**Self-driving carrier with a belt conveyor across its top**

**Who needs it and why**
- Plants that move heavy crates between fixed conveyors. Today a forklift and driver wait at each end.

**Load and duty**
- Payload 600 kg, also on the running belt.
- Crates up to 600 mm along the robot and 500 mm across. Centre of gravity up to 400 mm above the belt and within 100 mm of the middle.
- Belt speed at least 0.15 m/s, in both directions.
- 1.5 m/s empty, 1.2 m/s laden. Braking distance under 1 m, without tipping.
- 8 h on one charge at a mean 160 W.

**Must fit**
- Station conveyors: belt top at 435 ±5 mm. Parks within 10 mm of the mark.
- Existing 48 V chargers: two contacts, one 36 mm above the other, their middle 158 mm above the floor, 30 A.
- Aisles: turns on the spot within 1,200 mm. Plan size at most 1,150 x 750 mm.
- Shared goods lift: robot at most 260 kg.

**Environment**
- Indoors, 5 to 40 °C. Dry sealed concrete with a friction of at least 0.6, dips of 3 mm, ramps of 3 %.

**Safety**
- ISO 3691-4 for driverless trucks. Stop buttons within reach from all sides.

**Service**
- Battery changed without lifting the robot.

**Volume, cost and maker**
- 200 a year. Selling price under 30,000 dollars.
- Built by a machine builder with its own sheet-metal and machine shop.
- No single tool may cost more than 5,000 dollars, and welding must need no large fixtures.

**Design reasoning**

**What 600 kg asks of the floor**

I estimate the robot at 245 kg, so 845 kg rolls. Braking from 1.5 m/s at 1.5 m/s² takes 0.75 m, which suits the 1 m limit. Laden, that stop would need 845 × 1.5 = 1,268 N at the drive wheels. I size the running gear for it, though the controller eases the laden stop to 0.9 m/s². Climbing the ramp takes 249 N for the slope, about 165 N for rolling and 254 N to accelerate at 0.3 m/s². That is 670 N, or 30 N m on each of two 180 mm wheels.

**Keeping the drive wheels loaded**

Two driven wheels on the middle axle and four castors let the robot turn about its own centre. Six rigid supports lose: a 3 mm dip can lift a drive wheel clear.

Sprung drive wheels are the usual cure, but their force hardly changes with the payload. At a friction of 0.6 they would need 1,268 / 0.6 = 2,113 N between them, and the empty robot weighs only 2,400 N. Under 300 N would be left for the four castors.

So each side gets a rocker with a drive wheel at one end and the charging end's castor at the other. The payload then presses the wheels down by itself. The two far castors are bought with their own springs and take up the floor's twist.

**Where the rocker pivots**

In a stop toward the charging end, the body pitches over the rocker pivots. The load's centre is 835 mm up, 745 above the pivot. With the load 100 mm off centre and the pivot midway between wheel and castor, 182 mm out, the load alone balances at only 9.81 × 82 / 745 = 1.1 m/s². I don't want the light chassis to hold it down. At 230 mm out the figure is 1.7 m/s², above the 1.5 of the stop.

The price is grip, because the castor now takes more of the weight. A die spring between body and rocker gives some back: compressed 18 mm at 43 N/mm it pushes with 770 N, 130 mm from the pivot. That takes 770 × 130 / 595 = 168 N off each castor on its side and gives the wheel 336 N. I estimate 660 N a wheel empty and up to 1,390 N with a centred load. But the two springs also tip the body, with 200 N m, and lower the 1.7 by 200 / (600 × 0.745) to under 1.3 m/s². The laden stop is therefore eased: down the ramp its 0.9 m/s² acts like 1.2.

The rocker is 20 mm S355 plate. Beside the castor pad it is 36 mm deep. With the castor at its full 2,940 N rating and trailing outward, the bending stress there is 2,940 × 89 / 4,320 = 61 MPa.

**Wheel drives**

A 2.4 N m servo motor through a 20:1 planetary reducer gives about 45 N m, against 30 needed on the ramp. At 3,200 rpm the wheel runs at 160 rpm, or 1.5 m/s. A laden stop at 1.5 m/s² would take 57 N m a wheel, under the 120 N m peak. The reducer's own output bearings carry the wheel, which saves a separate axle.

**A conveyor 77 mm tall**

The station fixes the belt at 435 mm. Below it I need running gear, a slot through which the scanners can see, and a deck. The deck's top comes at 358, so the conveyor has 77 mm.

Carrying rollers under the belt would cut friction but take height. A 4 mm steel bed with a 3 mm acetal liner takes only 7 mm, so I accept a friction of 0.25. The belt then needs 600 × (9.81 × 0.25 + 0.3) = 1,650 N, or 52 N m at the drive pulley. A 50 N m worm gearmotor and a 15 to 19 tooth chain give about 60 N m and 0.19 m/s.

The motor can't lie between the strands, which are 60 mm apart. It stands upright in the far end housing. Set directly on the pulley's axis, the gearbox would run into the housing's rounded corner; the chain brings it 197 mm inward.

Three aluminium cross members carry the bed between two 20 mm side plates. These plates are bolted down over the four deck posts, so the load runs into the posts and hardly bends the 10 mm deck.

The guide rails pass the belt's ends by 17 mm. Cut off there, they would keep half a millimetre beside the photo-eyes, which have to see past a 500 mm crate. They still end 25 mm inside the robot's sides.

**Pulleys that stay straight**

Welding would draw the bearing seats out of line. Each pulley is therefore a bored tube with turned ends pressed in, 0.04 to 0.08 mm tight. The drive stub is also cross-pinned. Two rubber sleeves leave an 8 mm groove for the belt's V-guide. Two M10 screws move the tail shaft 15 mm to tension the belt.

**A chassis that jigs itself**

At 200 a year a cast base never repays its pattern and machining. The chassis is laser-cut S235: a 6 mm floor, 10 mm side walls and a 4 mm top. Tenons with 0.2 mm play locate the plates for welding, as the brief wants no large fixtures. The pivot seats are finished afterwards, in line.

The deck and most covers are aluminium. In steel, the deck alone would add about 30 kg.

**A skin without costly tools**

The tool limit and the price rule out a moulded skirt. One sawn extrusion covers all four corners and a second closes them toward the sides; flat and bent sheet fills the gaps. The deck rim is a third extrusion, bent at the ends. The bevelled shoulder has rounded corners and edges, but is shallow enough to vacuum form. The tyre needs a small mould.

**Seeing, stopping and charging**

Two scanners of 270 degrees stand at opposite corners in a slot 69 mm high, and look past the neck, a thin shell round the deck posts. Marker cameras and docking sensors on both sides find the station. Scanners, bumpers, four stop buttons and the wheel encoders go to a two-channel safety controller.

On the rim's face, the end stop buttons would stand 12 mm proud of the bumpers and could hit a leg first. Each therefore sits 20 mm deep in a turned aluminium cup, welded into the rim, and ends 8 mm behind the bumpers' faces.

The copper charging strips lie at the height that the chargers set. A contactor in each pole keeps both dead until the controller has found a charger.

**Cables and service**

Most power cables run low, with slack at the wheel motors. Most signal cables run above the upper tray. Those for the housings rise, with the belt drive's supply, through two holes in the deck. The wheel drives and their fuses face a floor hatch with six screws, which needs the robot on stands. At the far end, cover and bumper come off by four screws and one plug. Two more screws free the battery, which slides out and mates with its socket as it slides home.

**Order of assembly**

The chassis is welded and coated. Rockers go on from the sides with their drives already built, then wheels, springs and castors. The lower electrics, battery, scanners, skin and upper tray follow. The deck and conveyor are built as one unit, bolted to the posts and plugged in through the open neck. The housings and neck sides close last.

**Check against the brief**

- Payload: the rocker's 61 MPa is well under its yield of 345; its torsion, its welds' fatigue and the castors' worst load are still to be worked out. The conveyor holds: 52 N m of 60, and at worst 5,886 × 710 / 4 / 6,750 = 155 MPa in one cross member, of 240. The thin chassis plates are to be tested under a proof load.
- Crate size: met, with 670 mm between the rails and a belt 565 mm long.
- Belt: speed met, 0.19 m/s both ways. The top is at 435.5 mm empty, and a centred load sinks its far end by 3. Off centre it sinks more: to be calculated against 430, with stiffer castor springs if need be.
- Travel speed: met laden. Empty, 1.508 m/s leaves nothing to spare for a worn tyre or a low battery, so the reducer needs a lower ratio, and the wheel brakes more torque to match.
- Braking: 0.75 m empty and 0.8 m laden by calculation; to be tested. At 1.5 m/s² a laden stop would need, I estimate, a friction of 0.5 on the level and 0.6 down the ramp, which leaves no margin there; over a dip on the ramp, or with the load off centre there, a wheel could slip. The safety controller therefore eases the laden stop to 0.9 m/s²: 1.2² / 1.8 = 0.8 m, and down the ramp only 1.2 m/s² toward tipping and a friction of 0.4. An off-centre load alone stands just under 1.3, so the only real margin there is the chassis's weight. If the power fails, 3.2 N m spring brakes would stop the load at 2 × 3.2 × 20 / 0.09 / 845 = 1.7 m/s². The wheel motors have 2 N m brakes, which give 1.05, or 0.95 m down the ramp. From 1.2 m/s that takes 0.76 m and leaves them 0.2 s to close; their closing time must be added to the sum.
- Run time: met by calculation, 48 V × 35 Ah = 1,680 Wh against 1,280; to be tested. Aged to 80 %, the pack still holds 1,344 Wh, where one of 28 Ah would be 205 short. At about 300 Wh a litre, the cells fill 5.6 of the case's 11.7 litres, so the pack fits its bay. What it gives at 5 °C, and whether it takes 30 A there, is to be asked of its maker.
- Parking accuracy: to be tested.
- Charger contacts: met, 36 mm apart about 158 mm, with a 40 A fuse and 100 A contactors for the 30 A.
- Turning circle: 1,060 mm as drawn, but close to 1,200 with the scanners moved; to be measured then. Plan size: met, 986 x 662 mm over bumpers and sill screws, and about 650 + 2 × 30 = 710 wide over the moved scanners.
- Mass: 245 kg estimated, of 260; to be weighed.
- Ramp: met by calculation, 30 N m a wheel of 45.
- Floor dips: the rockers give the wheels 15 mm of travel and the sprung castors have 8, of which a centred load takes 3; to be tested laden.
- Temperature: to be tested.
- ISO 3691-4: missed. The scan plane is at about 250 mm, above the 200 mm of the lying test piece, because the scanners' slot has to clear the chassis, whose top is at 210 mm. The scanners must move down and outward until they see along the skirt below 200 mm. At its corners they would sweep 2 × (√(475² + 325²) + 30) = 1,211 mm, so the body must also shrink slightly to turn within 1,200. Whether the castors then still swing clear, and whether stations and chargers leave room for scanners 30 mm outside the skirt, is to be checked.
- Stop buttons: met, one at each end and two on the near housing.
- Battery change: met, it slides out level with the robot on its wheels.
- Welding fixtures: met, the main plates locate one another.
- Price and tools: not costed. The parts need a costing, and each die and mould a quote, before release. Laser-cut plate, shared extrusions and bought drives serve the price.

One more weak spot is mine: a 10 mm door sill. The computer's map marks each one, and the robot crosses it at 0.2 to 0.3 m/s: slower and the laden robot may stall, while at 1.2 m/s the rocker could reach its yield. The figures for the sill are estimates to prove on the first robot. The map isn't in the model yet, and a sill missing from it would be taken at full speed, so the rocker must be made stronger.

**Blind to a person lying down**

The model that follows doesn't yet have the lower scanners, or the smaller body that they call for. Both hold up its release.

design.py (build123d, millimetres) builds the pieces and their assembly, and ends with product, the parts list, where each made piece names the folder of its shop programs. Its other words: bodies: what moves as one, the first standing still; joins: how the copies of a body hold; joints: a tree, each at 0 in the pose drawn; stops: copies that meet at the end of a range; couples: gears, screws, belts and cables; rolls: how it runs on the floor; springs: their two ends; cables: drawn only; order: each copy with the way it comes from, and how far; show: about six seconds of the product at work; along: threaded on before the wire is fixed; carries: the load of its use; yearly: how many are made in a year; spec: the ratings, loads, sizes and flows of such a product; drives: what moves each axis; tools: tool points with their payload; tolerances: datums, sizes and fits that matter, by piece. Part 1 of 4:

FILE: design.py
"""Autonomous mobile robot for 600 kg with a transverse belt conveyor. The charging end is -X."""
import math

from build123d import *


# Skin
LENGTH, WIDTH, CORNER_R = 950, 650, 120
END, SIDE = LENGTH / 2, WIDTH / 2
ARC_X, ARC_Y = END - CORNER_R, SIDE - CORNER_R
SKIRT_Z, SKIRT_TOP, SHOULDER_TOP, SHOULDER_T = 31, 195, 213, 3
SKIRT_H, BEVEL = SKIRT_TOP - SKIRT_Z, SHOULDER_TOP - SKIRT_TOP
SEAM_X, SEAM_Y, SEAM, COVER_T, COVER_FLANGE = 330, 184, 0.5, 3, 16
CORNER_ANGLE, CORNER_WALL, LAND_T = 72, 2.5, 6.5
SILL_TOP, SILL_T, SILL_SCREW_Z, SILL_SCREW_X = 79, 3, 43, 300
SILL_TIES = [(-180, 67), (180, 67)]
COVER_SCREW_X, COVER_SCREW_Z = 318, 183
BUMPER_H, BUMPER_OUT, BUMPER_CAP, CARRIER_L, CARRIER_T = 26, 18, 34, 340, 5
CHARGE_W, CHARGE_H, CHARGE_T, CHARGE_Z, CHARGE_SCREW_Y = 170, 64, 15, 158, 68
STRIP_L, STRIP_W, STRIP_T, STRIP_OFFSET, STRIP_SCREW_Y, STRIP_SUNK = 160, 20, 5, 18, 56, 0.5
STUD_D, STUD_PROUD, STUD_SPIGOT, STUD_SUNK, STUD_THREAD = 12, 8, 8, 3, 10  # copper stud behind each strip
NECK_X, NECK_Y, NECK_T, NECK_R, NECK_LIDAR_R, NECK_SEAM = 395, 252, 3, 30, 65, 321
RIM_Z, DECK_Z, DECK_T, RIM_MID, RIM_DEEP, RIM_WALL, LEDGE_T = 282, 348, 10, 320, 24, 3, 4
DECK_TOP, LEDGE_Z = DECK_Z + DECK_T, DECK_Z - LEDGE_T
BUTTON_Y, CAMERA_Z, NOTCH_TOP, NOTCH_HALF, NOTCH_FOOT, NOTCH_R = 124, 303, 315, 53, 68, 8
MARKER_Z, DOCK_X = 316, 28
HOUSING_X, HOUSING_TOP, HOUSING_INSET, HOUSING_R, SHELL_T, CAP_T, PANEL_T = 355, 708, 8, 110, 2, 3, 3
HOUSING_Y, SHELL_TOP = SIDE - HOUSING_INSET, HOUSING_TOP - CAP_T
STOP_X, STOP_Y, PANEL_HOLE = 382, 277, 22.3  # IEC 60947-5-1 mounting hole
STOP_SUNK, RECESS_D, RECESS_MOUTH, RECESS_BORE = 20, 46, 44, 40  # the end stop buttons stay behind the bumpers' faces
TOWER_AT, TOWER_D, TOWER_STEM, TOWER_H = (392, 255), 42, 18, 147
RAIL_L, RAIL_H, RAIL_T, EYE_Y, EYE_Z, EYE_WINDOW = 600, 30, 20, 262, 454, (30, 10)
LIDAR_OUT, LIDAR_Z, LIDAR_BASE, LIDAR_HEAD, LIDAR_H = 61, 170, 60, 50, 108
LIDAR_POCKET, LIDAR_ROOM, POCKET_INSET, SHOULDER_HOLE = (350, 228), LIDAR_BASE + 6, 8, 9
EDGE_BREAK, HAND_OPENING = 0.4, 30  # plates and covers that a hand meets are chamfered round their rims, and round openings wider than this

# Chassis
PLATE_T, WALL_T, SHELF_T, TOP_T, FLOOR_INSET, TOP_INSET = 6, 10, 10, 4, 13, 21
FLOOR_Z, TOP_Z = SKIRT_Z - PLATE_T, SHOULDER_TOP - SHOULDER_T - TOP_T
WALL_Y, FRAME_X, BAY_Y, BAY_END, BAY_HATCH, WALL_NOTCH = 212, 280, 130, 456, 385, 68  # outer faces
WALL_H, TENON, TENON_PLAY, TONGUE = TOP_Z - SKIRT_Z, 30, 0.2, 12  # tenons and mortises locate the plates for welding; the play is on each side
WALL_TENONS, FRAME_TENON, BAY_TENONS = (-225, 200), 270, (310, 425)  # a side wall fits one way round only
CASTOR_X, CASTOR_Y, CASTOR_H, CASTOR_D, CASTOR_TRAIL, CASTOR_BOLT, CASTOR_PLATE_T = 365, 215, 105, 75, 28, 42, 6
SPRUNG_H, SWING_X, CASTOR_SWING, CUSHION_D, CUSHION_BORE, CUSHION_L, CUSHION_X, CUSHION_Z = 110, 24, 9, 32, 10, 26, 32, 68  # the far castors' wheels hang on sprung arms
SHELF_TOP, PAD_TOP, CASTOR_PLATE, CASTOR_WELL, CASTOR_RACE = SPRUNG_H + SHELF_T, CASTOR_H + SHELF_T, 110, 152, 9
SPLASH_X, GEAR_BAY_Y, GEAR_BAY_BEVEL = 96, SIDE - COVER_T - 1.5, 13  # splash wall, floor and far cross frame close the switchgear's bays up to the side covers
HATCH, HATCH_LAP = [(-266, 160), (-98, 160), (-58, 100)], 20  # half of the service opening in the floor
HATCH_SCREWS = [(x, s * y) for x, y in ((-276, 80), (-180, 170), (-48, 80)) for s in (1, -1)]
POST, POST_WALL, POST_R, POST_X, POST_Y, POST_CAP, POST_BOLT = 40, 3, 5, 360, 170, 50, 7
TAB_X, TAB_Y, TAB_W, TAB_TOP, BUMPER_LEAD_Y, BUMPER_PLUG = 102, 160, 30, 53, 138, 18
PORT_R, PORT_ANGLES, POST_PORTS, PORT_BOSS = 99, (5, 66), [(-12, 99), (16, 98)], 10
LIDAR_FOOT, LIDAR_SCREWS, BRACKET_T = [(9, -14), (9, 14)], [(0, -16), (0, 16)], 4
HIGH_SHELF_TOP = LIDAR_Z - BRACKET_T  # at the charging end the castors swing under the shelves
HIGH_SHELF_Z, SHELF_R = HIGH_SHELF_TOP - SHELF_T, PORT_R - PORT_BOSS / 2 - SEAM
POST_L, SHORT_POST_L = DECK_Z - SHELF_T - SHELF_TOP, DECK_Z - SHELF_T - HIGH_SHELF_TOP
END_PLATE_Y, END_PLATE_H, END_SCREW = 177, 80, (168, -5)  # behind the end covers; heights are from the charging plate's middle
SWITCH_Y, SWITCH_HIGH, SWITCH_LOW, SWITCH_ROOM = 152, 14, -23, 32
LIDAR_WAY, DECK_WAY, WAY_D = (312, 165), (410, -220), 30
WALL_WAYS, WALL_WAY_Z, FRAME_WAY = (130, 175, 220), 172, (262, 165)
BATTERY_X, BATTERY_L, BATTERY_W, BATTERY_H, BATTERY_TRAY_T = 80, 340, 230, 150, 2
BATTERY_PLAY, TRAY_PINS = 1.5, [(120, 0), (400, 0)]  # the socket's funnel catches 2.6 each way; two 6 mm pins set the tray for welding
BATTERY_SCREWS, BATTERY_PLUG, BATTERY_PLUG_Z = [(438, -80), (438, 80)], (48, 20, 16), 132
SOCKET_Z, SOCKET_FLOOR, SOCKET_TAIL, SOCKET_SCREWS = SKIRT_Z + BATTERY_TRAY_T + BATTERY_PLUG_Z, 6, 12, [(-34, 0), (34, 0)]
SOCKET_X = BATTERY_X - BATTERY_PLUG[2] - SOCKET_FLOOR

# Drive modules
WHEEL_D, WHEEL_W, TRACK, HUB_D, HUB_WEB, HUB_RECESS = 180, 50, 560, 160, 13, 3
AXLE_Z, WHEEL_Y = WHEEL_D / 2, (TRACK - WHEEL_W) / 2
TREAD_KEYS, TREAD_KEY_W, TREAD_KEY_D = (12, 32), 6, HUB_D - 4  # grooves in the rim that hold the tread
# Each rocker is a bogie: a drive wheel at one end, the charging end's castor at the other. Its pivot lies far out, so that the laden body can't pitch over it in a stop,
# and a spring presses the wheel down: it carries 660 N empty and 1390 N laden.
ROCKER_Y, ROCKER_T, ROCKER_R, PIVOT_X, PIVOT_Z, PIVOT_BOSS, ROCKER_SWING = 228, 20, 64, -230, AXLE_Z, 34, 3
ROCKER_MID, ROCKER_FIXTURE = ROCKER_Y + ROCKER_T / 2, [(-80, 8), (-160, 6), (-285, 25)]
ARM_LOW, ARM_BACK, ARM_HIGH, ARM_TIP = PIVOT_Z - PIVOT_BOSS, PIVOT_Z + PIVOT_BOSS, 144, 136.8
PAD_NEAR, PAD_FAR = CASTOR_PLATE / 2 + 6 - CASTOR_X, 10 - CASTOR_PLATE / 2 - CASTOR_X
KEEL_X, KEEL_Z, KEEL_R, KEEL_PLAY = -380, CASTOR_H + 3, 25, 1.5  # the arm's keel lies in an open slot of the castor's pad, with an 8 mm fillet weld along each side
ARM = [(0, 86), (PIVOT_X + 18, ARM_LOW), (PIVOT_X - 18, ARM_LOW), (PAD_NEAR, KEEL_Z), (KEEL_X, KEEL_Z), (KEEL_X, PAD_TOP), (PAD_FAR, PAD_TOP), (PAD_FAR, ARM_TIP), (PAD_FAR + 30, ARM_TIP),
       (-330, ARM_HIGH), (-285, ARM_HIGH), (PIVOT_X + 18, ARM_BACK), (0, ARM_BACK)]  # as (x, z)
BUFFER_X, BUFFER_H, STOP_SHELF_Z = -396, 10, 176  # one buffer stands over the castor, the other over the wheel
SPRING_X, SPRING_D, SPRING_BORE, SPRING_L = -100, 25, 12.5, 58  # ISO 10243, 76 long when free: 770 N as fitted, 480 to 1070 N over the swing
SPRING_TOP, SPRING_SHELF_Z = ARM_BACK + SPRING_L, ARM_BACK + SPRING_L - SHELF_T
SPRING_CAP_SCREWS = [(-19, 15), (19, -15)]  # beside the rocker, where a driver passes it from below
PIN_D, BUSH_D, BUSH_L, BUSH_FLANGE, THRUST_D, THRUST_WASHER = 30, 34, 26, 2, 42, 2.5
SLEEVE_D, SLEEVE_SPIGOT, SLEEVE_L = 50, 44, 60
PIN_FLANGE, PIN_CIRCLE, PIN_SPIGOT, PIN_ROOT_R, PIN_COUNTERBORE = 78, 60, 25, 1.5, 8.5
REDUCER_PILOT, REDUCER_CIRCLE, REDUCER_FLANGE_T, REDUCER_BACK, WHEEL_RATIO = 90, 109, 8, 68, 20
OUTPUT_PILOT, OUTPUT_CIRCLE, OUTPUT_FACE = 63, 50, 30  # ISO 9409-1-50-7-M6: seven screws and a 6 mm pin, 45 degrees apart
DOWEL_D, DOWEL_PRESS, DOWEL_PLAY, DOWEL_NOSE, DOWEL_HEAD_D, DOWEL_HEAD_H, LEAD_IN = 6, 0.02, 0.2, 7, 9, 2, 0.5  # the dowel is tight in the wheel's hub and slips into the flange
MOTOR_FLANGE, MOTOR_PILOT, MOTOR_CIRCLE, MOTOR_SHAFT, MOTOR_L, BRAKE_L, ENCODER_L = 80, 70, 90, 19, 95, 32, 23
CLAMP_D, CLAMP_W, CLAMP_SLIT, CLAMP_SCREW_Y, CLAMP_SEAT = 46, 14, 1.5, 15, 6  # the slit collar of the reducer's input, which grips the motor's shaft
CLAMP_Z, KEY_HOLE, KEY_PLUG_L = 6 + CLAMP_W / 2 - REDUCER_BACK, 10, 8  # a plugged hole in the case leads to the collar's screw

# Conveyor
PULLEY_D, PULLEY_Y, PULLEY_Z, BELT_W, BELT_T = 60, 250, 403, 660, 2.5
DRUM_END, TUBE_END, TUBE_D, TUBE_WALL, TUBE_SEAT, SPIGOT_L, SPIGOT_PRESS, CROSS_PIN = 345, 300, 52, 6, 41, 40, 0.06, 8
GUIDE_W, GUIDE_H, GROOVE_W = 6, 3.5, 8  # K6 V-guide, which runs between the two laggings of each pulley
SHAFT_D, BEARING_D, BEARING_W, BEARING_FLOAT, TAIL_SHAFT_L, TAKE_UP, STRETCH = 25, 52, 15, 1, 760, 15, 5  # 6205 bearings
JOURNAL_D, TAIL_SHAFT_D, TIGHT_SEAT, SLIDING_SEAT = SHAFT_D + 0.01, SHAFT_D - 0.02, BEARING_D - 0.02, BEARING_D + 0.02  # k6, g6, N7 and H7
CHEEK_L, CHEEK_H, CHEEK_T, CHEEK_BOLT_X, CHEEK_BOLTS = 600, 80, 20, 367, (-205, -100, 100, 205)
CHEEK_TOP, SLOT_END, DECK_BOLT_Y = DECK_TOP + CHEEK_H, PULLEY_Y + STRETCH + 18, POST_Y + POST_BOLT
CHEEK_HOLES = (*CHEEK_BOLTS, -DECK_BOLT_Y, DECK_BOLT_Y)
GUARD_L, GUARD_H, GUARD_NOSE, GUARD_TOP, GUARD_SCREW_X = 706, 8, 20, 14, 300  # follows the belt within 4.5, up to where a finger is no longer gripped
BED_L, BED_W, BED_T, BED_LIP, BED_SCREW, LINER_T, LINER_SCREW = 390, 350, 4, 28, 120, 3, 20
BED_Z, BED_X = PULLEY_Z + PULLEY_D / 2 - LINER_T - BED_T, (GROOVE_W + BED_W) / 2
MEMBER_W, MEMBER_H, MEMBER_PITCH, MEMBER_SCREW, COUNTERBORE_D, COUNTERBORE = 20, 45, 150, 11, 14, 9
MEMBER_Z, MEMBERS = BED_Z - MEMBER_H / 2, (-MEMBER_PITCH, 0, MEMBER_PITCH)
CHAIN_X, CHAIN_PITCH, CHAIN_ROLLER, CHAIN_LINKS, CHAIN_SPAN = 388, 12.7, 8.51, 48, 196.68  # ISO 606 08B-1
MOTOR_TEETH, PULLEY_TEETH, TOOTH_W, SPROCKET_L, KEY_L, KEY_AT = 15, 19, 7.2, 28, 22, 11
GEARBOX_X, GEARBOX_W, GEARBOX_LOW, GEARBOX_HIGH, WORM_OFFSET, BELT_MOTOR_L = 431, 64, 39, 70, 40, 165
GEARBOX_Y = PULLEY_Y - CHAIN_SPAN
BELT_MOTOR_PLUGS, BELT_MOTOR_PLUG_OUT = {"motor": (20, 100), "brake": (10, 130), "encoder": (12, 152)}, 44  # diameter and height of each
GEARBOX_FEET = [(x, y) for x in (-20, 20) for y in (-25, 55)]
GEARBOX_SLOTS = [(x, y) for x in (-18, 18) for y in (-56, 88)]
HUB_POCKET = (64, 52, 14)
FRAME_TUBE, FRAME_WALL, FRAME_R, FRAME_Y, FRAME_TOP, RAIL_SCREW_Z = 20, 3, 4, 150, 695, 460
FOOT_L, FOOT_W, FOOT_T = 440, 18, 10  # bright flat bar, narrow enough for the chain to pass
UPRIGHT_X, UPRIGHT_Z = HOUSING_X + PANEL_T + FRAME_TUBE / 2, CHEEK_TOP + FOOT_T
UPRIGHT_L, TOP_BAR_L = FRAME_TOP - FRAME_TUBE - UPRIGHT_Z, 400
LUG_Y, LUG_Z, LUG_PITCH, TOP_BAR_SCREW, EYE_POCKET = 303, 585, 170, 100, (40, 18, 16)

# Electrics
TRAY_T, COVER_LIFT, EAR_T, EAR, SOFFIT_T, NECK_TAB = 3, 10, 3, 6, 2, 19
LOWER_TRAY_X, LOWER_TRAY_Z, UPPER_TRAY_Z = -174, 135, TOP_Z + TOP_T  # the lower tray's units hang under it, facing the hatch
TRAY_LEDGE_L, TRAY_LEDGE_Y, TRAY_LEDGE_SCREW = 140, 160, (60, 170)
LOWER, UPPER = LOWER_TRAY_Z + TRAY_T, UPPER_TRAY_Z + TRAY_T
BOARD_AT, BOARD_L, BOARD_W, BOARD_T, BOARD_LIFT, BOARD_HOLE = (-160, -95), 110, 80, 1.6, 7, (50, 35)
BOARD_Z = UPPER + BOARD_LIFT
BOARD_INPUTS = ["eye 3", "eye 4", "button 2", "docking 2", "docking 1", "button 1", "eye 1", "eye 2"]
BOARD_PLUGS = {"supply": (-36, 32), "CAN out": (-22, 32), "CAN in": (-8, 32), "tower": (20, 32), "charge": (36, 32), **{name: (11 * k - 38, -32) for k, name in enumerate(BOARD_INPUTS)}}
PLUG_ROW, PLUG_H, PLUG_SECTION = 10, 10, [(-6, -8), (6, -8), (6, 5), (3, 8), (-6, 8)]
FUSE_Y, FUSE_BLADE, FUSE_BLADE_X, FUSE_GRIP = 14, (5.2, 0.65, 6.5), 4.65, 0.05  # ISO 8820-3 type C
CASES = {  # length, width, height, a plug for each cable, then each copy's mount, place and turn
    "Servo drive": (140, 70, 40, ["48 V", "24 V", "torque off", "CAN in", "CAN out", "encoder", "brake", "motor"], [("lower", -180, -121, 0), ("lower", -180, 121, 0), ("deck", 420, -112, 90)]),
    "Converter": (140, 56, 36, ["24 V", "48 V"], [("lower", -180, 0, 0)]),
    "Drive bus": (147, 40, 30, ["chopper", "drive 2", "drive 1", "deck", "precharge", "plus", "return"], [("lower", -174, 57, 0)]),
    "Brake relay": (80, 36, 40, ["24 V", "control", "release", "brake 2", "brake 1"], [("lower", -211, -57, 0)]),
    "Precharge relay": (48, 36, 30, ["out", "control", "in"], [("lower", -121, -57, 0)]),
    "Contactor": (44, 40, 56, ["in", "coil", "out"], [("left wall", 215, -90, 90), ("left wall", 150, -90, -90), ("floor", -322, 90, 0), ("floor", -322, 35, 0)]),
    "Dock monitor": (48, 36, 30, ["plus", "contact", "return"], [("floor", -415, -26, 90)]),
    "Main fuse": (50, 26, 30, ["in", "out"], [("right wall", 150, 118, 0)]),
    "Distribution block": (140, 36, 40, ["precharge", "converter", "charge plus", "charge return", "drive plus", "drive return", "return", "charger", "plus"], [("right wall", 184, 62, 0)]),
    "Brake chopper": (70, 50, 36, ["resistor", "48 V"], [("floor", -335, -28, 0)]),
    "Braking resistor": (140, 50, 30, ["thermal switch", "resistor"], [("floor", -368, -92, 0)]),
    "Speaker": (60, 60, 40, ["signal"], [("floor", -404, 45, 0)]),
    "Computer": (180, 120, 55, ["24 V", "CAN out", "speaker", "Ethernet"], [("upper", 150, 100, 0)]),
    "Safety controller": (160, 90, 55, ["brake relay", "torque off 1", "torque off 2", "charge", "speed 1", "speed 2", "precharge", "contactor 1", "contactor 2", "release",
                                        "resistor", "dock", "contactor 4", "contactor 3", "lidar 2", "bumper 2", "bumper 1", "lidar 1", "Ethernet", "24 V"], [("upper", -160, 100, 0)]),
    "Supply distributor": (118, 36, 30, ["in", "brake relay", "drive 1", "drive 2", "IO board", "switch", "computer", "safety", "drive 3"], [("upper", -10, 108, 90)]),
    "Ethernet switch": (100, 66, 30, ["24 V", "radio", "safety", "computer", "lidar 2", "lidar 1"], [("upper", 190, -100, 0)]),
    "Radio": (80, 56, 24, ["Ethernet"], [("upper", 60, -85, 0)]),
    "Deck connector": (72, 36, 24, ["wake out", "wake in", "48 V in", "48 V out"], [("upper", -40, -170, 0)]),
}
FRONT_PLUGS = {  # for the top's leads: they face the opening behind the left neck side
    "Computer": ["camera 2", "marker 1", "marker 2", "CAN in", "camera 1"],
    "Safety controller": ["stop 3", "stop 4", "reset 2", "stop 2", "torque off 3", "reset 1", "stop 1"],
}

# Standard parts
PITCH = {3: 0.5, 4: 0.7, 5: 0.8, 6: 1, 8: 1.25, 10: 1.5, 12: 1.75}
CLEAR = {3: 3.4, 4: 4.5, 5: 5.5, 6: 6.6, 8: 9, 10: 11, 12: 13}
CAP_HEAD = {3: (5.5, 2.5), 4: (7, 3), 5: (8.5, 4), 6: (10, 5), 8: (13, 6), 10: (16, 8), 12: (18, 10)}  # head, key
SUNK_HEAD = 2.24  # ISO 10642 head, in diameters

X, Y, Z = Vector(1, 0, 0), Vector(0, 1, 0), Vector(0, 0, 1)
CUT = Mode.SUBTRACT
BOTH = (1, -1)  # far end then near end; left side then right side
CORNERS = [(1, 1), (-1, 1), (-1, -1), (1, -1)]


def four(x, y, about=(0, 0)):
    return [(about[0] + sx * x, about[1] + sy * y) for sx, sy in CORNERS]


def opposite(spots):
    return [(s * x, s * y) for s in BOTH for x, y in spots]


def polar(r, degrees):
    return r * math.cos(math.radians(degrees)), r * math.sin(math.radians(degrees))


def bolt_circle(d, count, start=0.0):
    return [polar(d / 2, start + 360 * k / count) for k in range(count)]


def facing(at, way):
    """A place whose Z points along way, and whose Y points up if way is level."""
    return Location(Plane(origin=at, x_dir=X if abs(way.Z) > 0.9 else Z.cross(way), z_dir=way))


MOUNTS = {"floor": Pos(0, 0, SKIRT_Z), "lower": Pos(0, 0, LOWER_TRAY_Z) * Rot(180, 0, 0), "upper": Pos(0, 0, UPPER), "deck": Pos(0, 0, DECK_TOP),
          "left wall": Location(Plane(WALL_Y * Y, X, Y)), "right wall": Location(Plane(-WALL_Y * Y, X, -Y))}


def case_places(name):
    return [MOUNTS[mount] * Location((x, y), turn) for mount, x, y, turn in CASES[name][4]]


def case_screws(where):
    return [(x + u, y + v) for length, _, _, _, places in CASES.values() for mount, x, y, turn in places if mount == where for u, v in bolt_circle(length + 2 * EAR, 2, turn)]


CORNER_PORTS = [polar(PORT_R, a) for a in PORT_ANGLES]
SKIRT_SCREWS = [spot for u, v in CORNER_PORTS + POST_PORTS for spot in four(ARC_X + u, ARC_Y + v)]
SHOULDER_SCREWS, UPPER_TRAY_SCREWS, LOWER_TRAY_SCREWS = opposite([(x, 241) for x in (-260, 0, 260)]), four(250, 192), four(*TRAY_LEDGE_SCREW, (LOWER_TRAY_X, 0))
DECK_BOLTS, GUARD_SCREWS = four(CHEEK_BOLT_X, DECK_BOLT_Y), four(GUARD_SCREW_X, PULLEY_Y - 5)
RIM_SCREW_IN, RIM_SIDE_SCREW = 17, 220
RIM_END_SCREWS = [(x, s * y) for x, y in ((END - RIM_SCREW_IN, 86), (SEAM_X + 10, SIDE - RIM_SCREW_IN)) for s in BOTH]
RIM_SCREWS = opposite(RIM_END_SCREWS) + four(RIM_SIDE_SCREW, SIDE - RIM_SCREW_IN)
BEZEL_SCREWS, CAMERA_SCREWS, CAMERA_FACE, CAMERA = [(-35, -66), (-35, 66)], [(-20, -22), (-20, 22)], -14, (25, 90, 25)
NECK_H, NECK_FLANGE, NECK_END_SCREWS, NECK_SIDE_SCREWS = RIM_Z - SHOULDER_TOP - 1, 260, (-100, 0, 100), (-290, 0, 290)
ANGLE_LEG, ANGLE_T, ANGLE_L, ANGLE_GAUGE, ANGLE_SCREWS = 20, 3, 30, 12, (-8, 8)  # the neck sides' brackets
NECK_SCREWS = opposite([(NECK_X - NECK_TAB, y) for y in NECK_END_SCREWS] + [(x + u, NECK_Y - NECK_T - ANGLE_GAUGE) for x in NECK_SIDE_SCREWS for u in ANGLE_SCREWS])
SILL_SCREWS = [(s * x, SILL_SCREW_Z) for x in (TAB_X, SILL_SCREW_X) for s in BOTH]
COVER_SCREWS = [(s * COVER_SCREW_X, COVER_SCREW_Z) for s in BOTH]
HOOD_SCREWS = four(LUG_Y, LUG_PITCH / 2, (0, LUG_Z))
PANEL_SCREWS = [(s * TOP_BAR_SCREW, FRAME_TOP - FRAME_TUBE / 2) for s in BOTH]
MEMBER_SCREWS = [(y, MEMBER_Z + s * MEMBER_SCREW) for y in MEMBERS for s in BOTH]
REDUCER_SCREWS, MOTOR_SCREWS, PIVOT_SCREWS = bolt_circle(REDUCER_CIRCLE, 8, 22.5), bolt_circle(MOTOR_CIRCLE, 4, 45), bolt_circle(PIN_CIRCLE, 6, 30)
WHEEL_PIN, *WHEEL_SCREWS = bolt_circle(OUTPUT_CIRCLE, 8)
END_SCREWS = [(s * END_SCREW[0], END_SCREW[1]) for s in BOTH]
RELEASE_AT, ISOLATOR_AT, INLET_AT = (SWITCH_Y, SWITCH_HIGH), (-SWITCH_Y, SWITCH_HIGH), (-SWITCH_Y, SWITCH_LOW)

# Sections of the extrusions: the rim as (inset, height), the bumper carrier as (height, depth), the nip guard as (out from the pulley's axis, height)
RIM_SECTION = [(10, RIM_Z), (0, RIM_Z + 10), (0, DECK_Z + 4), (5, DECK_Z + 9), (6.5 - EDGE_BREAK, DECK_Z + 9), (6.5, DECK_Z + 9 - EDGE_BREAK), (6.5, DECK_Z + 6.5),
               (RIM_WALL, DECK_Z + 3), (RIM_WALL, DECK_Z), (RIM_DEEP, DECK_Z), (RIM_DEEP, LEDGE_Z), (RIM_WALL, LEDGE_Z), (RIM_WALL, RIM_Z + 11), (10, RIM_Z + 4)]
CARRIER_SECTION = [(-7, 0), (7, 0), (7, 2.5), (9, 2.5), (9, 3.5), (7.5, CARRIER_T), (-7.5, CARRIER_T), (-9, 3.5), (-9, 2.5), (-7, 2.5)]
GUARD_SECTION = [(-13, 0), (GUARD_NOSE, 0), (GUARD_NOSE, GUARD_TOP), (GUARD_NOSE - 1, GUARD_TOP), (2, GUARD_H), (-13, GUARD_H)]

# Half sections of the turned pieces, as (radius, z)
HUB_OUTSIDE = [(HUB_D / 2 - 1, 0), (HUB_D / 2, 1), (HUB_D / 2, WHEEL_W - 1), (HUB_D / 2 - 1, WHEEL_W)]
HUB_DISH = [(73, WHEEL_W), (72, WHEEL_W - 1), (72, HUB_WEB + 4), (68, HUB_WEB), (12.5, HUB_WEB)]
HUB_SEAT = [(OUTPUT_PILOT / 2 + 0.52, 0), (OUTPUT_PILOT / 2 + 0.02, 0.5), (OUTPUT_PILOT / 2 + 0.02, HUB_RECESS), (12.5, HUB_RECESS)]
DOWEL_NOSE_R, DOWEL_SHANK_R, DOWEL_SHANK = (DOWEL_D - DOWEL_PLAY) / 2, (DOWEL_D + DOWEL_PRESS) / 2, HUB_WEB - HUB_RECESS
DOWEL_OUTSIDE = [(DOWEL_NOSE_R - LEAD_IN, -DOWEL_NOSE), (DOWEL_NOSE_R, 2 * LEAD_IN - DOWEL_NOSE), (DOWEL_NOSE_R, LEAD_IN), (DOWEL_SHANK_R, 2 * LEAD_IN), (DOWEL_SHANK_R, DOWEL_SHANK),
                 (DOWEL_HEAD_D / 2, DOWEL_SHANK), (DOWEL_HEAD_D / 2, DOWEL_SHANK + DOWEL_HEAD_H)]
PIN_COLLAR, PIN_R = ROCKER_Y - WALL_Y - BUSH_FLANGE, PIN_D / 2 - 0.015  # f7
PIN_GROOVE, CLIP_GROOVE_D, CLIP_GROOVE_W = PIN_COLLAR + SLEEVE_L + 2 * BUSH_FLANGE + THRUST_WASHER + 0.3, 28.6, 1.6  # DIN 471
PIN_L = PIN_GROOVE + 6
PIN_BACK = [(PIN_SPIGOT / 2 - 0.8, 1 - WALL_T), (PIN_SPIGOT / 2 - 0.015, 2 - WALL_T), (PIN_SPIGOT / 2 - 0.015, 0), (PIN_FLANGE / 2 - 0.5, 0), (PIN_FLANGE / 2, 0.5)]
PIN_FRONT = [(PIN_FLANGE / 2, PIN_COLLAR - 0.5), (PIN_FLANGE / 2 - 0.5, PIN_COLLAR), (PIN_R, PIN_COLLAR), (PIN_R, PIN_L - 1.5), (PIN_R - 0.8, PIN_L)]
SLEEVE_OUTSIDE = [(SLEEVE_SPIGOT / 2 - 1, 0), (SLEEVE_SPIGOT / 2 - 0.05, 1), (SLEEVE_SPIGOT / 2 - 0.05, ROCKER_T), (SLEEVE_D / 2, ROCKER_T), (SLEEVE_D / 2, SLEEVE_L)]
STUD_L = CHARGE_T - STRIP_T - STRIP_SUNK + STUD_PROUD
STUD_OUTSIDE = [(STUD_SPIGOT / 2 - 0.5, 0.2 - STUD_SUNK), (STUD_SPIGOT / 2 - 0.05, 0.7 - STUD_SUNK), (STUD_SPIGOT / 2 - 0.05, 0), (STUD_D / 2, 0), (STUD_D / 2, STUD_L)]
LIMITER_H = 12
LIMITER_OUTSIDE = [(3.2, 0), (3.5, 0.3), (3.5, SHOULDER_T), (7, SHOULDER_T), (7, LIMITER_H)]
SPACER_L = HOUSING_X - DRUM_END - 0.4  # faced to leave this play on the pulley
SPACER_OUTSIDE, SPACER_BORE = [(15.7, 0), (16, 0.3), (16, SPACER_L - 0.3), (15.7, SPACER_L)], SHAFT_D + 0.3
CUP_L, IDLE_STUB_L, DRIVE_STUB_L = DRUM_END - TUBE_END, HOUSING_X + BEARING_W + 2 - TUBE_END, CHAIN_X + 26 - TUBE_END
CUP_INSIDE = [(TIGHT_SEAT / 2 + 0.5, CUP_L), (TIGHT_SEAT / 2, CUP_L - 0.5), (TIGHT_SEAT / 2, CUP_L - BEARING_W), (21, CUP_L - BEARING_W), (21, 12), (14, 12), (14, -SPIGOT_L)]
SPIGOT_R = (TUBE_SEAT + SPIGOT_PRESS) / 2
CUP_OUTSIDE = [(SPIGOT_R - 0.8, -SPIGOT_L), (SPIGOT_R, 2 - SPIGOT_L), (SPIGOT_R, 0), (PULLEY_D / 2, 0), (PULLEY_D / 2, CUP_L - 1), (PULLEY_D / 2 - 1, CUP_L)]
TUBE_MOUTH = [(TUBE_SEAT / 2 + 0.5, TUBE_END), (TUBE_SEAT / 2, TUBE_END - 0.5), (TUBE_SEAT / 2, TUBE_END - SPIGOT_L - 1), (TUBE_D / 2 - TUBE_WALL, TUBE_END - SPIGOT_L - 2)]


def stub_outside(length):
    collar = HOUSING_X - TUBE_END
    return [*CUP_OUTSIDE, (16, CUP_L), (16, collar), (JOURNAL_D / 2, collar), (JOURNAL_D / 2, length - 1), (JOURNAL_D / 2 - 1, length)]


# Features

def area(x0, x1, y0, y1, r=0.0, mode=Mode.ADD):
    with Locations(((x0 + x1) / 2, (y0 + y1) / 2)):
        if r:
            RectangleRounded(abs(x1 - x0), abs(y1 - y0), r, mode=mode)
        else:
            Rectangle(abs(x1 - x0), abs(y1 - y0), mode=mode)


def outline(points, mode=Mode.ADD):
    turning = sum(a[0] * b[1] - a[1] * b[0] for a, b in zip(points, [*points[1:], points[0]]))
    Polygon(*(points if turning > 0 else points[::-1]), align=None, mode=mode)


def footprint(inset, mode=Mode.ADD):
    RectangleRounded(LENGTH - 2 * inset, WIDTH - 2 * inset, CORNER_R - inset, mode=mode)


def holes(d, spots):
    with Locations(*spots):
        Circle(d / 2, mode=CUT)


def block(x0, x1, y0, y1, z0, z1, mode=Mode.ADD):
    with Locations(((x0 + x1) / 2, (y0 + y1) / 2, (z0 + z1) / 2)):
        Box(abs(x1 - x0), abs(y1 - y0), abs(z1 - z0), mode=mode)


def rods(d, spots, way, length, mode=Mode.ADD):
    with Locations(*[facing(spot, way) for spot in spots]):
        Cylinder(d / 2, length, align=(Align.CENTER, Align.CENTER, Align.MIN), mode=mode)


def disc(d, z0, z1, mode=Mode.ADD):
    rods(d, [(0, 0, z0)], Z, z1 - z0, mode)


def drill(d, spots, way, depth):
    rods(d, spots, way, depth, CUT)


def tap(d, spots, way, depth):
    """Blind tapped holes: the core runs on three pitches."""
    drill(d, spots, way, depth)
    drill(round(d - PITCH[d] + 0.01, 1), spots, way, depth + 3 * PITCH[d])


def countersink(d, spots, z, depth):
    with Locations(*[(x, y, z) for x, y in spots]):
        CounterSinkHole(CLEAR[d] / 2, SUNK_HEAD * d / 2, depth, counter_sink_angle=90)


def hexagon(flats, z0, z1, mode=Mode.ADD):
    with BuildSketch(Plane.XY.offset(z0)) as section:
        RegularPolygon(flats / 2, 6, major_radius=False)
    extrude(section.sketch, amount=z1 - z0, mode=mode)


def turn(points):
    with BuildSketch(Plane.XZ) as section:
        outline(points)
    revolve(section.sketch, axis=Axis.Z)


def square_tube(size, wall, r, length):
    with BuildSketch() as section:
        RectangleRounded(size, size, r)
        RectangleRounded(size - 2 * wall, size - 2 * wall, r - wall, mode=CUT)
    extrude(section.sketch, amount=length)


def channel(width, height, t, r=None):
    """The section of a sheet bent to a U on a radius r, or else of one thickness, its back on y = 0."""
    area(-width / 2, width / 2, 0, 2 * height, (r or t) + t)
    area(t - width / 2, width / 2 - t, math.copysign(t, height), 2 * height, r or t, CUT)
    area(-width, width, height, 3 * height, mode=CUT)


def tenons(middles, y0=1 - PLATE_T, y1=WALL_H + TOP_T - 1):
    """Those of a wall reach into the floor plate and the top plate."""
    for x in middles:
        area(x - TENON / 2, x + TENON / 2, y0, y1)


def mortises(spots, t, rotation=0):
    with Locations(*spots):
        Rectangle(TENON + 2 * TENON_PLAY, t + 2 * TENON_PLAY, rotation, mode=CUT)


def wall_mortises():
    mortises([(x, s * (WALL_Y - WALL_T / 2)) for x in WALL_TENONS for s in BOTH], WALL_T)
    mortises(four(FRAME_X - PLATE_T / 2, FRAME_TENON), PLATE_T, 90)
    mortises([(SPLASH_X + TOP_T / 2, s * FRAME_TENON) for s in BOTH], TOP_T, 90)
    mortises([spot for x in BAY_TENONS for spot in four(x, BAY_Y - PLATE_T / 2)], PLATE_T)


# Welded chassis

def hatch_opening():
    with BuildSketch() as opening:
        outline(HATCH + [(x, -y) for x, y in HATCH[::-1]])
        fillet(opening.vertices(), 12)
    return opening.sketch


def make_floor_plate():
    hatch = hatch_opening()
    with BuildPart() as plate:
        with BuildSketch():
            footprint(FLOOR_INSET)
            area(TAB_X + TAB_W / 2 + 1, FRAME_X, -GEAR_BAY_Y, GEAR_BAY_Y, 2)
            add(hatch, mode=CUT)
            for s in BOTH:
                holes(10, [(SPRING_X + x, s * (ROCKER_MID + y)) for x, y in SPRING_CAP_SCREWS])  # ways for a straight driver
                holes(CASTOR_WELL, [(CASTOR_X, s * CASTOR_Y)])
                with Locations((-CASTOR_X, s * CASTOR_Y)):
                    SlotCenterToCenter(6, CASTOR_WELL, mode=CUT)
                area(-WALL_NOTCH, WALL_NOTCH, s * (WALL_Y - 37), s * SIDE, 8, CUT)
                area(-82, 82, s * (WHEEL_Y - 6), s * (SIDE + 10), 5, CUT)
            for spots, rotation in ((four(TAB_X, SIDE - FLOOR_INSET), 0), (four(END - FLOOR_INSET, TAB_Y), 90)):  # a cover tab straddles each tongue
                with Locations(*spots):
                    Rectangle(TONGUE, 18, rotation)
            wall_mortises()
            mortises([(SOCKET_X - PLATE_T / 2, 0)], PLATE_T, 90)
            holes(CLEAR[5], SKIRT_SCREWS)
            holes(4, HATCH_SCREWS + case_screws("floor"))
            holes(6, BATTERY_SCREWS)
            holes(6.2, TRAY_PINS)
        extrude(amount=PLATE_T)
    return plate.part


def make_hatch_cover():
    opening = hatch_opening()
    with BuildPart() as cover:
        with BuildSketch():
            add(opening)
            offset(amount=HATCH_LAP)
        extrude(amount=COVER_T)
        countersink(4, HATCH_SCREWS, COVER_T, COVER_T)
    return cover.part


def make_side_wall():
    with BuildPart() as wall:
        with BuildSketch():
            area(PLATE_T - FRAME_X, FRAME_X - PLATE_T, 0, WALL_H)
            tenons(WALL_TENONS)
            area(-WALL_NOTCH, WALL_NOTCH, -50, 126, 40, CUT)
            with Locations((0, -SKIRT_Z)):
                mortises([(0, STOP_SHELF_Z + SHELF_T / 2), (SPRING_X, SPRING_SHELF_Z + SHELF_T / 2)], SHELF_T)
                mortises([(LOWER_TRAY_X, LOWER_TRAY_Z - SHELF_T / 2)], SHELF_T)
                holes(WAY_D, [(x, WALL_WAY_Z) for x in WALL_WAYS])
                holes(4, [(x, abs(z)) for x, z in case_screws("left wall") + case_screws("right wall")])
                with Locations((PIVOT_X, PIVOT_Z)):
                    Circle(PIN_SPIGOT / 2, mode=CUT)
                    holes(8, PIVOT_SCREWS)
        extrude(amount=WALL_T)
    return wall.part


def gear_bay_edge(side):
    """It follows the side cover and the shoulder's bevel."""
    return [(side * GEAR_BAY_Y, 0), (side * GEAR_BAY_Y, WALL_H - GEAR_BAY_BEVEL), (side * (GEAR_BAY_Y - GEAR_BAY_BEVEL), WALL_H)][::side]


def make_splash_wall():
    with BuildPart() as wall:
        with BuildSketch():
            with Locations((-WALL_Y, 0)):
                outline([(WALL_Y, 0), *gear_bay_edge(1), (WALL_Y, WALL_H)])
                tenons([FRAME_TENON])
                area(SIDE - FLOOR_INSET - SEAM, SIDE, 0, TAB_TOP + SEAM - SKIRT_Z, mode=CUT)
        extrude(amount=TOP_T)
    return wall.part


def cross_frame(charging):
    with BuildPart() as frame:
        with BuildSketch():
            if charging:
                area(TOP_INSET - SIDE, SIDE - TOP_INSET, 0, WALL_H)
            else:
                outline(gear_bay_edge(1) + gear_bay_edge(-1))
            tenons((-FRAME_TENON, FRAME_TENON))
            area(PLATE_T - BAY_Y, BAY_Y - PLATE_T, -20, 135 if charging else BATTERY_H + 7, 6, CUT)
            shelf = HIGH_SHELF_Z if charging else SPRUNG_H
            with Locations((0, -SKIRT_Z)):
                for s in BOTH:
                    area(s * (ARC_Y + SHELF_R - TENON - TENON_PLAY), s * SIDE, shelf - TENON_PLAY, shelf + SHELF_T + TENON_PLAY, mode=CUT)
                    if charging:
                        area(s * (ROCKER_Y - 6), s * SIDE, 66, shelf, 4, CUT)  # the rocker passes here
                    else:
                        holes(WAY_D, [(s * FRAME_WAY[0], FRAME_WAY[1])])
        extrude(amount=PLATE_T)
    return frame.part


def make_cross_frame():
    return cross_frame(False)


def make_near_cross_frame():
    return cross_frame(True)


def make_bay_wall():
    with BuildPart() as wall:
        with BuildSketch():
            with Locations((-FRAME_X, 0)):
                area(FRAME_X, BAY_END, 0, WALL_H)
                tenons(BAY_TENONS)
                with Locations((0, -SKIRT_Z)):
                    area(FRAME_X, BAY_END + PLATE_T - 1, CHARGE_Z - TENON / 2, CHARGE_Z + TENON / 2)
                    mortises([(x, z + SHELF_T / 2) for x in BAY_TENONS for z in (SPRUNG_H, HIGH_SHELF_Z)], SHELF_T)
        extrude(amount=PLATE_T)
    return wall.part


def shelf_plan():
    """About the castor's axis. Its round edge backs the corner cover against a kick."""
    with BuildSketch() as plan:
        with Locations((-CASTOR_X, -CASTOR_Y)):
            area(FRAME_X, ARC_X + SHELF_R, BAY_Y, ARC_Y + SHELF_R)
            tenons(BAY_TENONS, BAY_Y - PLATE_T + 1, BAY_Y)
            area(FRAME_X - PLATE_T + 1, FRAME_X, ARC_Y + SHELF_R - TENON, ARC_Y + SHELF_R)
        fillet(plan.vertices().sort_by(Axis((0, 0, 0), (1, 1, 0)))[-1], SHELF_R)
    return plan.sketch


def make_castor_shelf():
    plan = shelf_plan()
    with BuildPart() as shelf:
        with BuildSketch():
            add(plan)
            holes(10, four(CASTOR_BOLT, CASTOR_BOLT))
            with Locations(Rot(0, 0, 45)):
                holes(5, LIDAR_FOOT)
        extrude(amount=SHELF_T)
    return shelf.part


def make_post_shelf():
    plan = shelf_plan()
    with BuildPart() as shelf:
        with BuildSketch():
            add(plan)
            holes(6, [(-BUFFER_X - CASTOR_X, ROCKER_MID - CASTOR_Y)])
            with Locations(Rot(0, 0, 45)):
                holes(5, LIDAR_FOOT)
                holes(11, [(LIDAR_OUT + x, y) for x, y in LIDAR_SCREWS])
        extrude(amount=SHELF_T)
    return shelf.part


def make_top_plate():
    with BuildPart() as plate:
        with BuildSketch():
            footprint(TOP_INSET)
            RectangleRounded(2 * FRAME_X - 24, 364, 6, mode=CUT)
            for s in BOTH:
                area(s * (FRAME_X + 7), s * BAY_HATCH, -115, 115, 12, CUT)  # over the end bay
                area(s * 342, s * LENGTH, s * 206, s * WIDTH, 14, CUT)  # round the lidar
            with Locations(*four(POST_X, POST_Y, (SEAM, 0))):  # one edge locates each post, the others clear the tube's tolerance
                RectangleRounded(POST + 2 * SEAM, POST + 2 * SEAM, POST_R, mode=CUT)
            holes(WAY_D, opposite([LIDAR_WAY]))
            holes(SPRING_D + 3, [(SPRING_X, s * ROCKER_MID) for s in BOTH])  # the rockers' springs drop in here
            holes(10, [(x, y) for x, y in case_screws("floor") + BATTERY_SCREWS if abs(x) > BAY_HATCH])  # ways for a straight driver
            wall_mortises()
            holes(4, SHOULDER_SCREWS + UPPER_TRAY_SCREWS)
        extrude(amount=TOP_T)
    return plate.part


def make_deck_post():
    with BuildPart() as post:
        square_tube(POST, POST_WALL, POST_R, POST_L)
    return post.part


def make_short_post():
    with BuildPart() as post:
        square_tube(POST, POST_WALL, POST_R, SHORT_POST_L)
    return post.part


def make_post_cap():
    with BuildPart() as cap:
        with BuildSketch():
            RectangleRounded(POST_CAP, POST_CAP, 6)
            holes(8, [(POST_BOLT, POST_BOLT)])
        extrude(amount=SHELF_T)
    return cap.part


def make_stop_shelf():
    with BuildPart() as shelf:
        with BuildSketch() as plan:
            area(-25, 25, WALL_Y - ROCKER_MID, 12)
            tenons([0], WALL_Y - WALL_T + 1 - ROCKER_MID, 0)
            fillet(plan.vertices().group_by(Axis.Y)[-1], 8)
            Circle(3, mode=CUT)
        extrude(amount=SHELF_T)
    return shelf.part


def make_spring_shelf():
    with BuildPart() as shelf:
        with BuildSketch() as plan:
            area(-30, 30, WALL_Y - ROCKER_MID, 26)
            tenons([0], WALL_Y - WALL_T + 1 - ROCKER_MID, 0)
            fillet(plan.vertices().group_by(Axis.Y)[-1], 8)
            Circle(SPRING_D / 2 + 0.5, mode=CUT)
            holes(CLEAR[6], SPRING_CAP_SCREWS)
        extrude(amount=SHELF_T)
    return shelf.part


def make_tray_ledge():
    with BuildPart() as ledge:
        with BuildSketch() as plan:
            with Locations((0, -TRAY_LEDGE_Y)):
                area(-TRAY_LEDGE_L / 2, TRAY_LEDGE_L / 2, TRAY_LEDGE_Y, WALL_Y - WALL_T)
                tenons([0], TRAY_LEDGE_Y, WALL_Y - 1)
                holes(4, four(*TRAY_LEDGE_SCREW)[:2])
            fillet(plan.vertices().group_by(Axis.Y)[0], 8)
        extrude(amount=SHELF_T)
    return ledge.part


def make_cover_tab():
    with BuildPart() as tab:
        with BuildSketch():
            area(-TAB_W / 2, TAB_W / 2, FLOOR_Z - SILL_SCREW_Z, TAB_TOP - SILL_SCREW_Z, 2)
            area(-TONGUE / 2 - TENON_PLAY, TONGUE / 2 + TENON_PLAY, -SILL_SCREW_Z, SKIRT_Z - SILL_SCREW_Z, mode=CUT)
            Circle(2.5, mode=CUT)
        extrude(amount=FLOOR_INSET - COVER_T)
    return tab.part


def make_charge_bracket():
    with BuildPart() as bracket:
        with BuildSketch():
            RectangleRounded(2 * END_PLATE_Y, END_PLATE_H, 3)
            mortises(opposite([(BAY_Y - PLATE_T / 2, 0)]), PLATE_T, 90)
            with Locations((0, STRIP_OFFSET), (0, -STRIP_OFFSET)):
                SlotCenterToCenter(2 * STRIP_SCREW_Y, 20, mode=CUT)
            holes(5, [(s * CHARGE_SCREW_Y, 0) for s in BOTH])
            holes(4, END_SCREWS)
        extrude(amount=PLATE_T)
    return bracket.part

def service_panel(side, spots):
    """Beside the battery's way out; what it carries stays on the chassis when the end cover comes off."""
    with BuildPart() as panel:
        with BuildSketch():
            with Locations((-side * SWITCH_Y, 0)):
                area(side * (BAY_Y - PLATE_T - 5), side * END_PLATE_Y, -END_PLATE_H / 2, END_PLATE_H / 2, 3)
                mortises([(side * (BAY_Y - PLATE_T / 2), 0)], PLATE_T, 90)
                holes(PANEL_HOLE, spots)
                holes(4, [(side * END_SCREW[0], END_SCREW[1])])
        extrude(amount=PLATE_T)
    return panel.part


def make_release_panel():
    return service_panel(1, [RELEASE_AT])


def make_isolator_panel():
    return service_panel(-1, [ISOLATOR_AT, INLET_AT])


def make_battery_tray():
    with BuildPart() as tray:
        with BuildSketch(Plane.YZ):
            channel(BATTERY_W + 2 * (BATTERY_PLAY + BATTERY_TRAY_T), 30, BATTERY_TRAY_T)
        extrude(amount=BAY_END - BATTERY_X)
        for d, spots in ((9, BATTERY_SCREWS), (6.2, TRAY_PINS)):
            drill(d, [(x - BATTERY_X, y, 0) for x, y in spots], Z, BATTERY_TRAY_T)
    return tray.part


# Drive modules and castors

def make_rocker():
    pivot = Vector(PIVOT_X, PIVOT_Z - AXLE_Z)
    with BuildPart() as rocker:
        with BuildSketch() as side:
            Circle(ROCKER_R)
            outline([(x, z - AXLE_Z) for x, z in ARM])
            fillet([v for v in side.vertices() if abs(Vector(v).length - ROCKER_R) < 0.01 and abs(v.Y) > 1], 8)
            fillet(side.vertices().sort_by_distance((PAD_NEAR, KEEL_Z - AXLE_Z))[0], KEEL_R)
            Circle(REDUCER_PILOT / 2 + 0.02, mode=CUT)
            holes(SLEEVE_SPIGOT, [pivot])
            holes(5, REDUCER_SCREWS)
            holes(CLEAR[6], ROCKER_FIXTURE)
        extrude(amount=ROCKER_T)
        tap(6, [(SPRING_X, ARM_BACK - AXLE_Z, ROCKER_T / 2)], -Y, 14)  # a screw's head centres the spring
    return rocker.part


def make_spring_cap():
    """Its two screws draw it down onto the shelf, and so preload the spring."""
    with BuildPart() as cap:
        with BuildSketch():
            SlotCenterPoint((0, 0), SPRING_CAP_SCREWS[0], 14)
            Circle(SPRING_D / 2 + 4)
            holes(6, SPRING_CAP_SCREWS)
        extrude(amount=PLATE_T)
    return cap.part


def make_pivot_sleeve():
    r = BUSH_D / 2
    with BuildPart() as sleeve:
        turn([*SLEEVE_OUTSIDE, (r + BUSH_FLANGE, SLEEVE_L), (r, SLEEVE_L - BUSH_FLANGE), (r, BUSH_FLANGE), (r + BUSH_FLANGE, 0)])
    return sleeve.part


def make_castor_pad():
    with BuildPart() as pad:
        with BuildSketch():
            RectangleRounded(CASTOR_PLATE, CASTOR_PLATE, 12)
            holes(10, four(CASTOR_BOLT, CASTOR_BOLT))
            with Locations((CASTOR_X, ROCKER_MID - CASTOR_Y)):  # longer than the rocker's plasma-cut keel; the outer weld stops short of the threads
                area(KEEL_X - KEEL_PLAY, PAD_NEAR, -ROCKER_T / 2 - TENON_PLAY, ROCKER_T / 2 + TENON_PLAY, mode=CUT)
        extrude(amount=SHELF_T)
    return pad.part


def make_pivot_pin():
    screws = [(x, y, PIN_COLLAR) for x, y in PIVOT_SCREWS]
    with BuildPart() as pin:
        with BuildSketch(Plane.XZ) as section:
            outline([(0, PIN_BACK[0][1]), *PIN_BACK, *PIN_FRONT, (0, PIN_L)])
            fillet(section.vertices().sort_by_distance((PIN_R, PIN_COLLAR))[0], PIN_ROOT_R)
            area(CLIP_GROOVE_D / 2, PIN_D, PIN_GROOVE, PIN_GROOVE + CLIP_GROOVE_W, mode=CUT)
        revolve(axis=Axis.Z)
        drill(CLEAR[8], screws, -Z, PIN_COLLAR)
        drill(COUNTERBORE_D, screws, -Z, PIN_COUNTERBORE)
    return pin.part


def ring(outside, bore, height):
    with BuildPart() as part:
        disc(outside, 0, height)
        disc(bore, 0, height, CUT)
    return part.part


def make_wheel_hub():
    with BuildPart() as hub:
        with BuildSketch(Plane.XZ):
            outline([*HUB_OUTSIDE, *HUB_DISH, *HUB_SEAT[::-1]])
            for z in TREAD_KEYS:
                area(TREAD_KEY_D / 2, HUB_D, z, z + TREAD_KEY_W, mode=CUT)
        revolve(axis=Axis.Z)
        drill(CLEAR[6], WHEEL_SCREWS, Z, HUB_WEB)
        with Locations((*WHEEL_PIN, HUB_WEB)):
            CounterSinkHole(DOWEL_D / 2, DOWEL_D / 2 + LEAD_IN, HUB_WEB, counter_sink_angle=90)  # reamed H7
    return hub.part


def make_wheel_dowel():
    """Pressed into the loose wheel down to its head, with the hub on an anvil, so that no press force goes through the reducer's bearings."""
    with BuildPart() as dowel:
        turn([(0, -DOWEL_NOSE), *DOWEL_OUTSIDE, (0, DOWEL_SHANK + DOWEL_HEAD_H)])
    return dowel.part


def make_wheel_tyre():
    r = WHEEL_D / 2
    with BuildPart() as tyre:
        with BuildSketch(Plane.XZ):
            with BuildLine():
                Polyline((r - 1, 3), (r - 4, 0), (HUB_D / 2, 0), (HUB_D / 2, WHEEL_W - 2), (r - 4, WHEEL_W - 2), (r - 1, WHEEL_W - 5))
                ThreePointArc((r - 1, WHEEL_W - 5), (r, WHEEL_W / 2 - 1), (r - 1, 3))
            make_face()
            for z in TREAD_KEYS:
                area(TREAD_KEY_D / 2, HUB_D / 2, z - 1, z - 1 + TREAD_KEY_W)
        revolve(axis=Axis.Z)
    return tyre.part


def make_pivot_bush():
    bore, outside = PIN_D / 2 + 0.02, BUSH_D / 2 + 0.03
    with BuildPart() as bush:
        turn([(bore, BUSH_FLANGE - BUSH_L), (outside - 0.4, BUSH_FLANGE - BUSH_L), (outside, BUSH_FLANGE - BUSH_L + 1), (outside, 0), (THRUST_D / 2, 0), (THRUST_D / 2, BUSH_FLANGE),
              (bore + BUSH_FLANGE, BUSH_FLANGE), (bore, 0)])
    return bush.part


def make_circlip():
    with BuildPart() as clip:
        with BuildSketch():
            Circle(17.5)
            area(13, 19.3, -6, 6, 1.5)
            Circle(CLIP_GROOVE_D / 2, mode=CUT)
            area(0, PIN_D, -2, 2, mode=CUT)
        extrude(amount=1.5)
    return clip.part


def make_buffer():
    with BuildPart() as buffer:
        disc(20, 0, BUFFER_H)
        disc(6, -PLATE_T, 0)
    return buffer.part


def make_reducer_case():
    with BuildPart() as case:
        with BuildSketch(Plane.XY.offset(-REDUCER_BACK)):
            RectangleRounded(MOTOR_FLANGE, MOTOR_FLANGE, 8)
        extrude(amount=20)
        disc(95, 20 - REDUCER_BACK, -REDUCER_FLANGE_T)
        disc(118, -REDUCER_FLANGE_T, 0)
        disc(REDUCER_PILOT, 0, 10)
        disc(REDUCER_PILOT - 4, 10, 22)
        disc(OUTPUT_PILOT + 0.1, -5, 22, CUT)
        disc(34.1, -REDUCER_BACK, 0, CUT)
        disc(MOTOR_PILOT + 0.04, -REDUCER_BACK, 4 - REDUCER_BACK, CUT)
        disc(CLAMP_D + 4, -REDUCER_BACK, CLAMP_Z + CLAMP_W / 2 + 2, CUT)
        drill(KEY_HOLE, [(0, CLAMP_SCREW_Y, CLAMP_Z)], X, MOTOR_FLANGE / 2)
        drill(CLEAR[5], REDUCER_SCREWS, -Z, REDUCER_FLANGE_T)
        drill(5, [(x, y, -REDUCER_BACK) for x, y in MOTOR_SCREWS], Z, 12)
    return case.part


def make_reducer_output():
    with BuildPart() as carrier:
        disc(OUTPUT_PILOT, -4.9, OUTPUT_FACE)
        chamfer(carrier.edges().sort_by(Axis.Z)[-1], 0.8)
        drill(6, [(x, y, OUTPUT_FACE) for x, y in WHEEL_SCREWS], -Z, 13)
        drill(DOWEL_D, [(*WHEEL_PIN, OUTPUT_FACE)], -Z, 8)
    return carrier.part


def make_reducer_input():
    """The motor's shaft slides into the open collar. Its M5 screw, 12.9 at 9 N m, then draws it shut: it holds over 20 N m, against the motor's peak of 7."""
    mouth, root = CLAMP_Z - CLAMP_W / 2, CLAMP_Z + CLAMP_W / 2
    with BuildPart() as sun:
        disc(CLAMP_D, mouth, root)
        disc(34, root, -5.4)
        disc(MOTOR_SHAFT, mouth, 36 - REDUCER_BACK, CUT)
        chamfer(sun.edges().group_by(Axis.Z)[0].sort_by(SortBy.RADIUS)[0], LEAD_IN)
        block(-CLAMP_SLIT / 2, CLAMP_SLIT / 2, 0, CLAMP_D, mouth, root, CUT)
        block(-CLAMP_D, CLAMP_D, 0, CLAMP_D, root, root + CLAMP_SLIT, CUT)  # a cross cut frees the two jaws
        drill(KEY_HOLE, [(CLAMP_SEAT, CLAMP_SCREW_Y, CLAMP_Z)], X, CLAMP_D)
        drill(CLEAR[5], [(0, CLAMP_SCREW_Y, CLAMP_Z)], X, CLAMP_SEAT)
        drill(5, [(0, CLAMP_SCREW_Y, CLAMP_Z)], -X, CLAMP_D)
    return sun.part


def make_reducer_plug():
    with BuildPart() as screw:
        disc(KEY_HOLE, -KEY_PLUG_L, 0)
        disc(14, 0, 3)
        hexagon(5, -2, 3, CUT)
    return screw.part


def make_motor_stator():
    with BuildPart() as case:
        with BuildSketch():
            RectangleRounded(MOTOR_FLANGE, MOTOR_FLANGE, 8)
            holes(CLEAR[5], MOTOR_SCREWS)
        extrude(amount=-8)
        with BuildSketch():
            RegularPolygon(MOTOR_FLANGE / 2 - 1, 8, major_radius=False, rotation=22.5)
        extrude(amount=-MOTOR_L)
        disc(MOTOR_PILOT, 0, 3)
        disc(45, -MOTOR_L, -12, CUT)
        disc(MOTOR_SHAFT + 0.1, -12, 3, CUT)
        rods(16, [(-38, 0, -75)], -X, 14)  # power plug
    return case.part


def make_motor_rotor():
    with BuildPart() as rotor:
        disc(MOTOR_SHAFT, 0.1 - MOTOR_L - BRAKE_L, 35)
        disc(44, -75, -12.1)
        chamfer(rotor.edges().sort_by(Axis.Z)[-1], LEAD_IN)
    return rotor.part


def make_motor_brake():
    with BuildPart() as brake:
        disc(76, 0, BRAKE_L)
        disc(MOTOR_SHAFT + 0.1, 0, BRAKE_L, CUT)
        rods(12, [(-36, 0, BRAKE_L / 2)], -X, 12)  # coil plug
    return brake.part


def make_motor_encoder():
    with BuildPart() as encoder:
        disc(68, 0, ENCODER_L)
        fillet(encoder.edges().sort_by(Axis.Z)[0], 4)
        rods(12, [(-28, s * 9, 13) for s in BOTH], -X, 18)  # a plug for each channel
    return encoder.part


def castor_plate(height):
    under = height - CASTOR_PLATE_T
    with BuildPart() as plate:
        with BuildSketch(Plane.XY.offset(under)):
            RectangleRounded(CASTOR_PLATE, CASTOR_PLATE, 12)
            holes(CLEAR[10], four(CASTOR_BOLT, CASTOR_BOLT))
        extrude(amount=CASTOR_PLATE_T)
        disc(84, under - CASTOR_RACE, under)
        disc(40, under - CASTOR_RACE - 7, under)
    return plate.part


def make_castor_fork():
    top = CASTOR_H - CASTOR_PLATE_T - CASTOR_RACE
    with BuildPart() as fork:
        with BuildSketch(Plane.XZ):
            outline([(-34, top - 10), (-CASTOR_TRAIL - 15, CASTOR_D / 2), (-CASTOR_TRAIL + 10, CASTOR_D / 2 - 11), (30, top - 10)])
            with Locations((-CASTOR_TRAIL, CASTOR_D / 2)):
                Circle(16)
                Circle(7.55, mode=CUT)
        extrude(amount=8.8, both=True)
        disc(78, top - 11, top)
        disc(40.1, top - 7.1, top, CUT)
    return fork.part
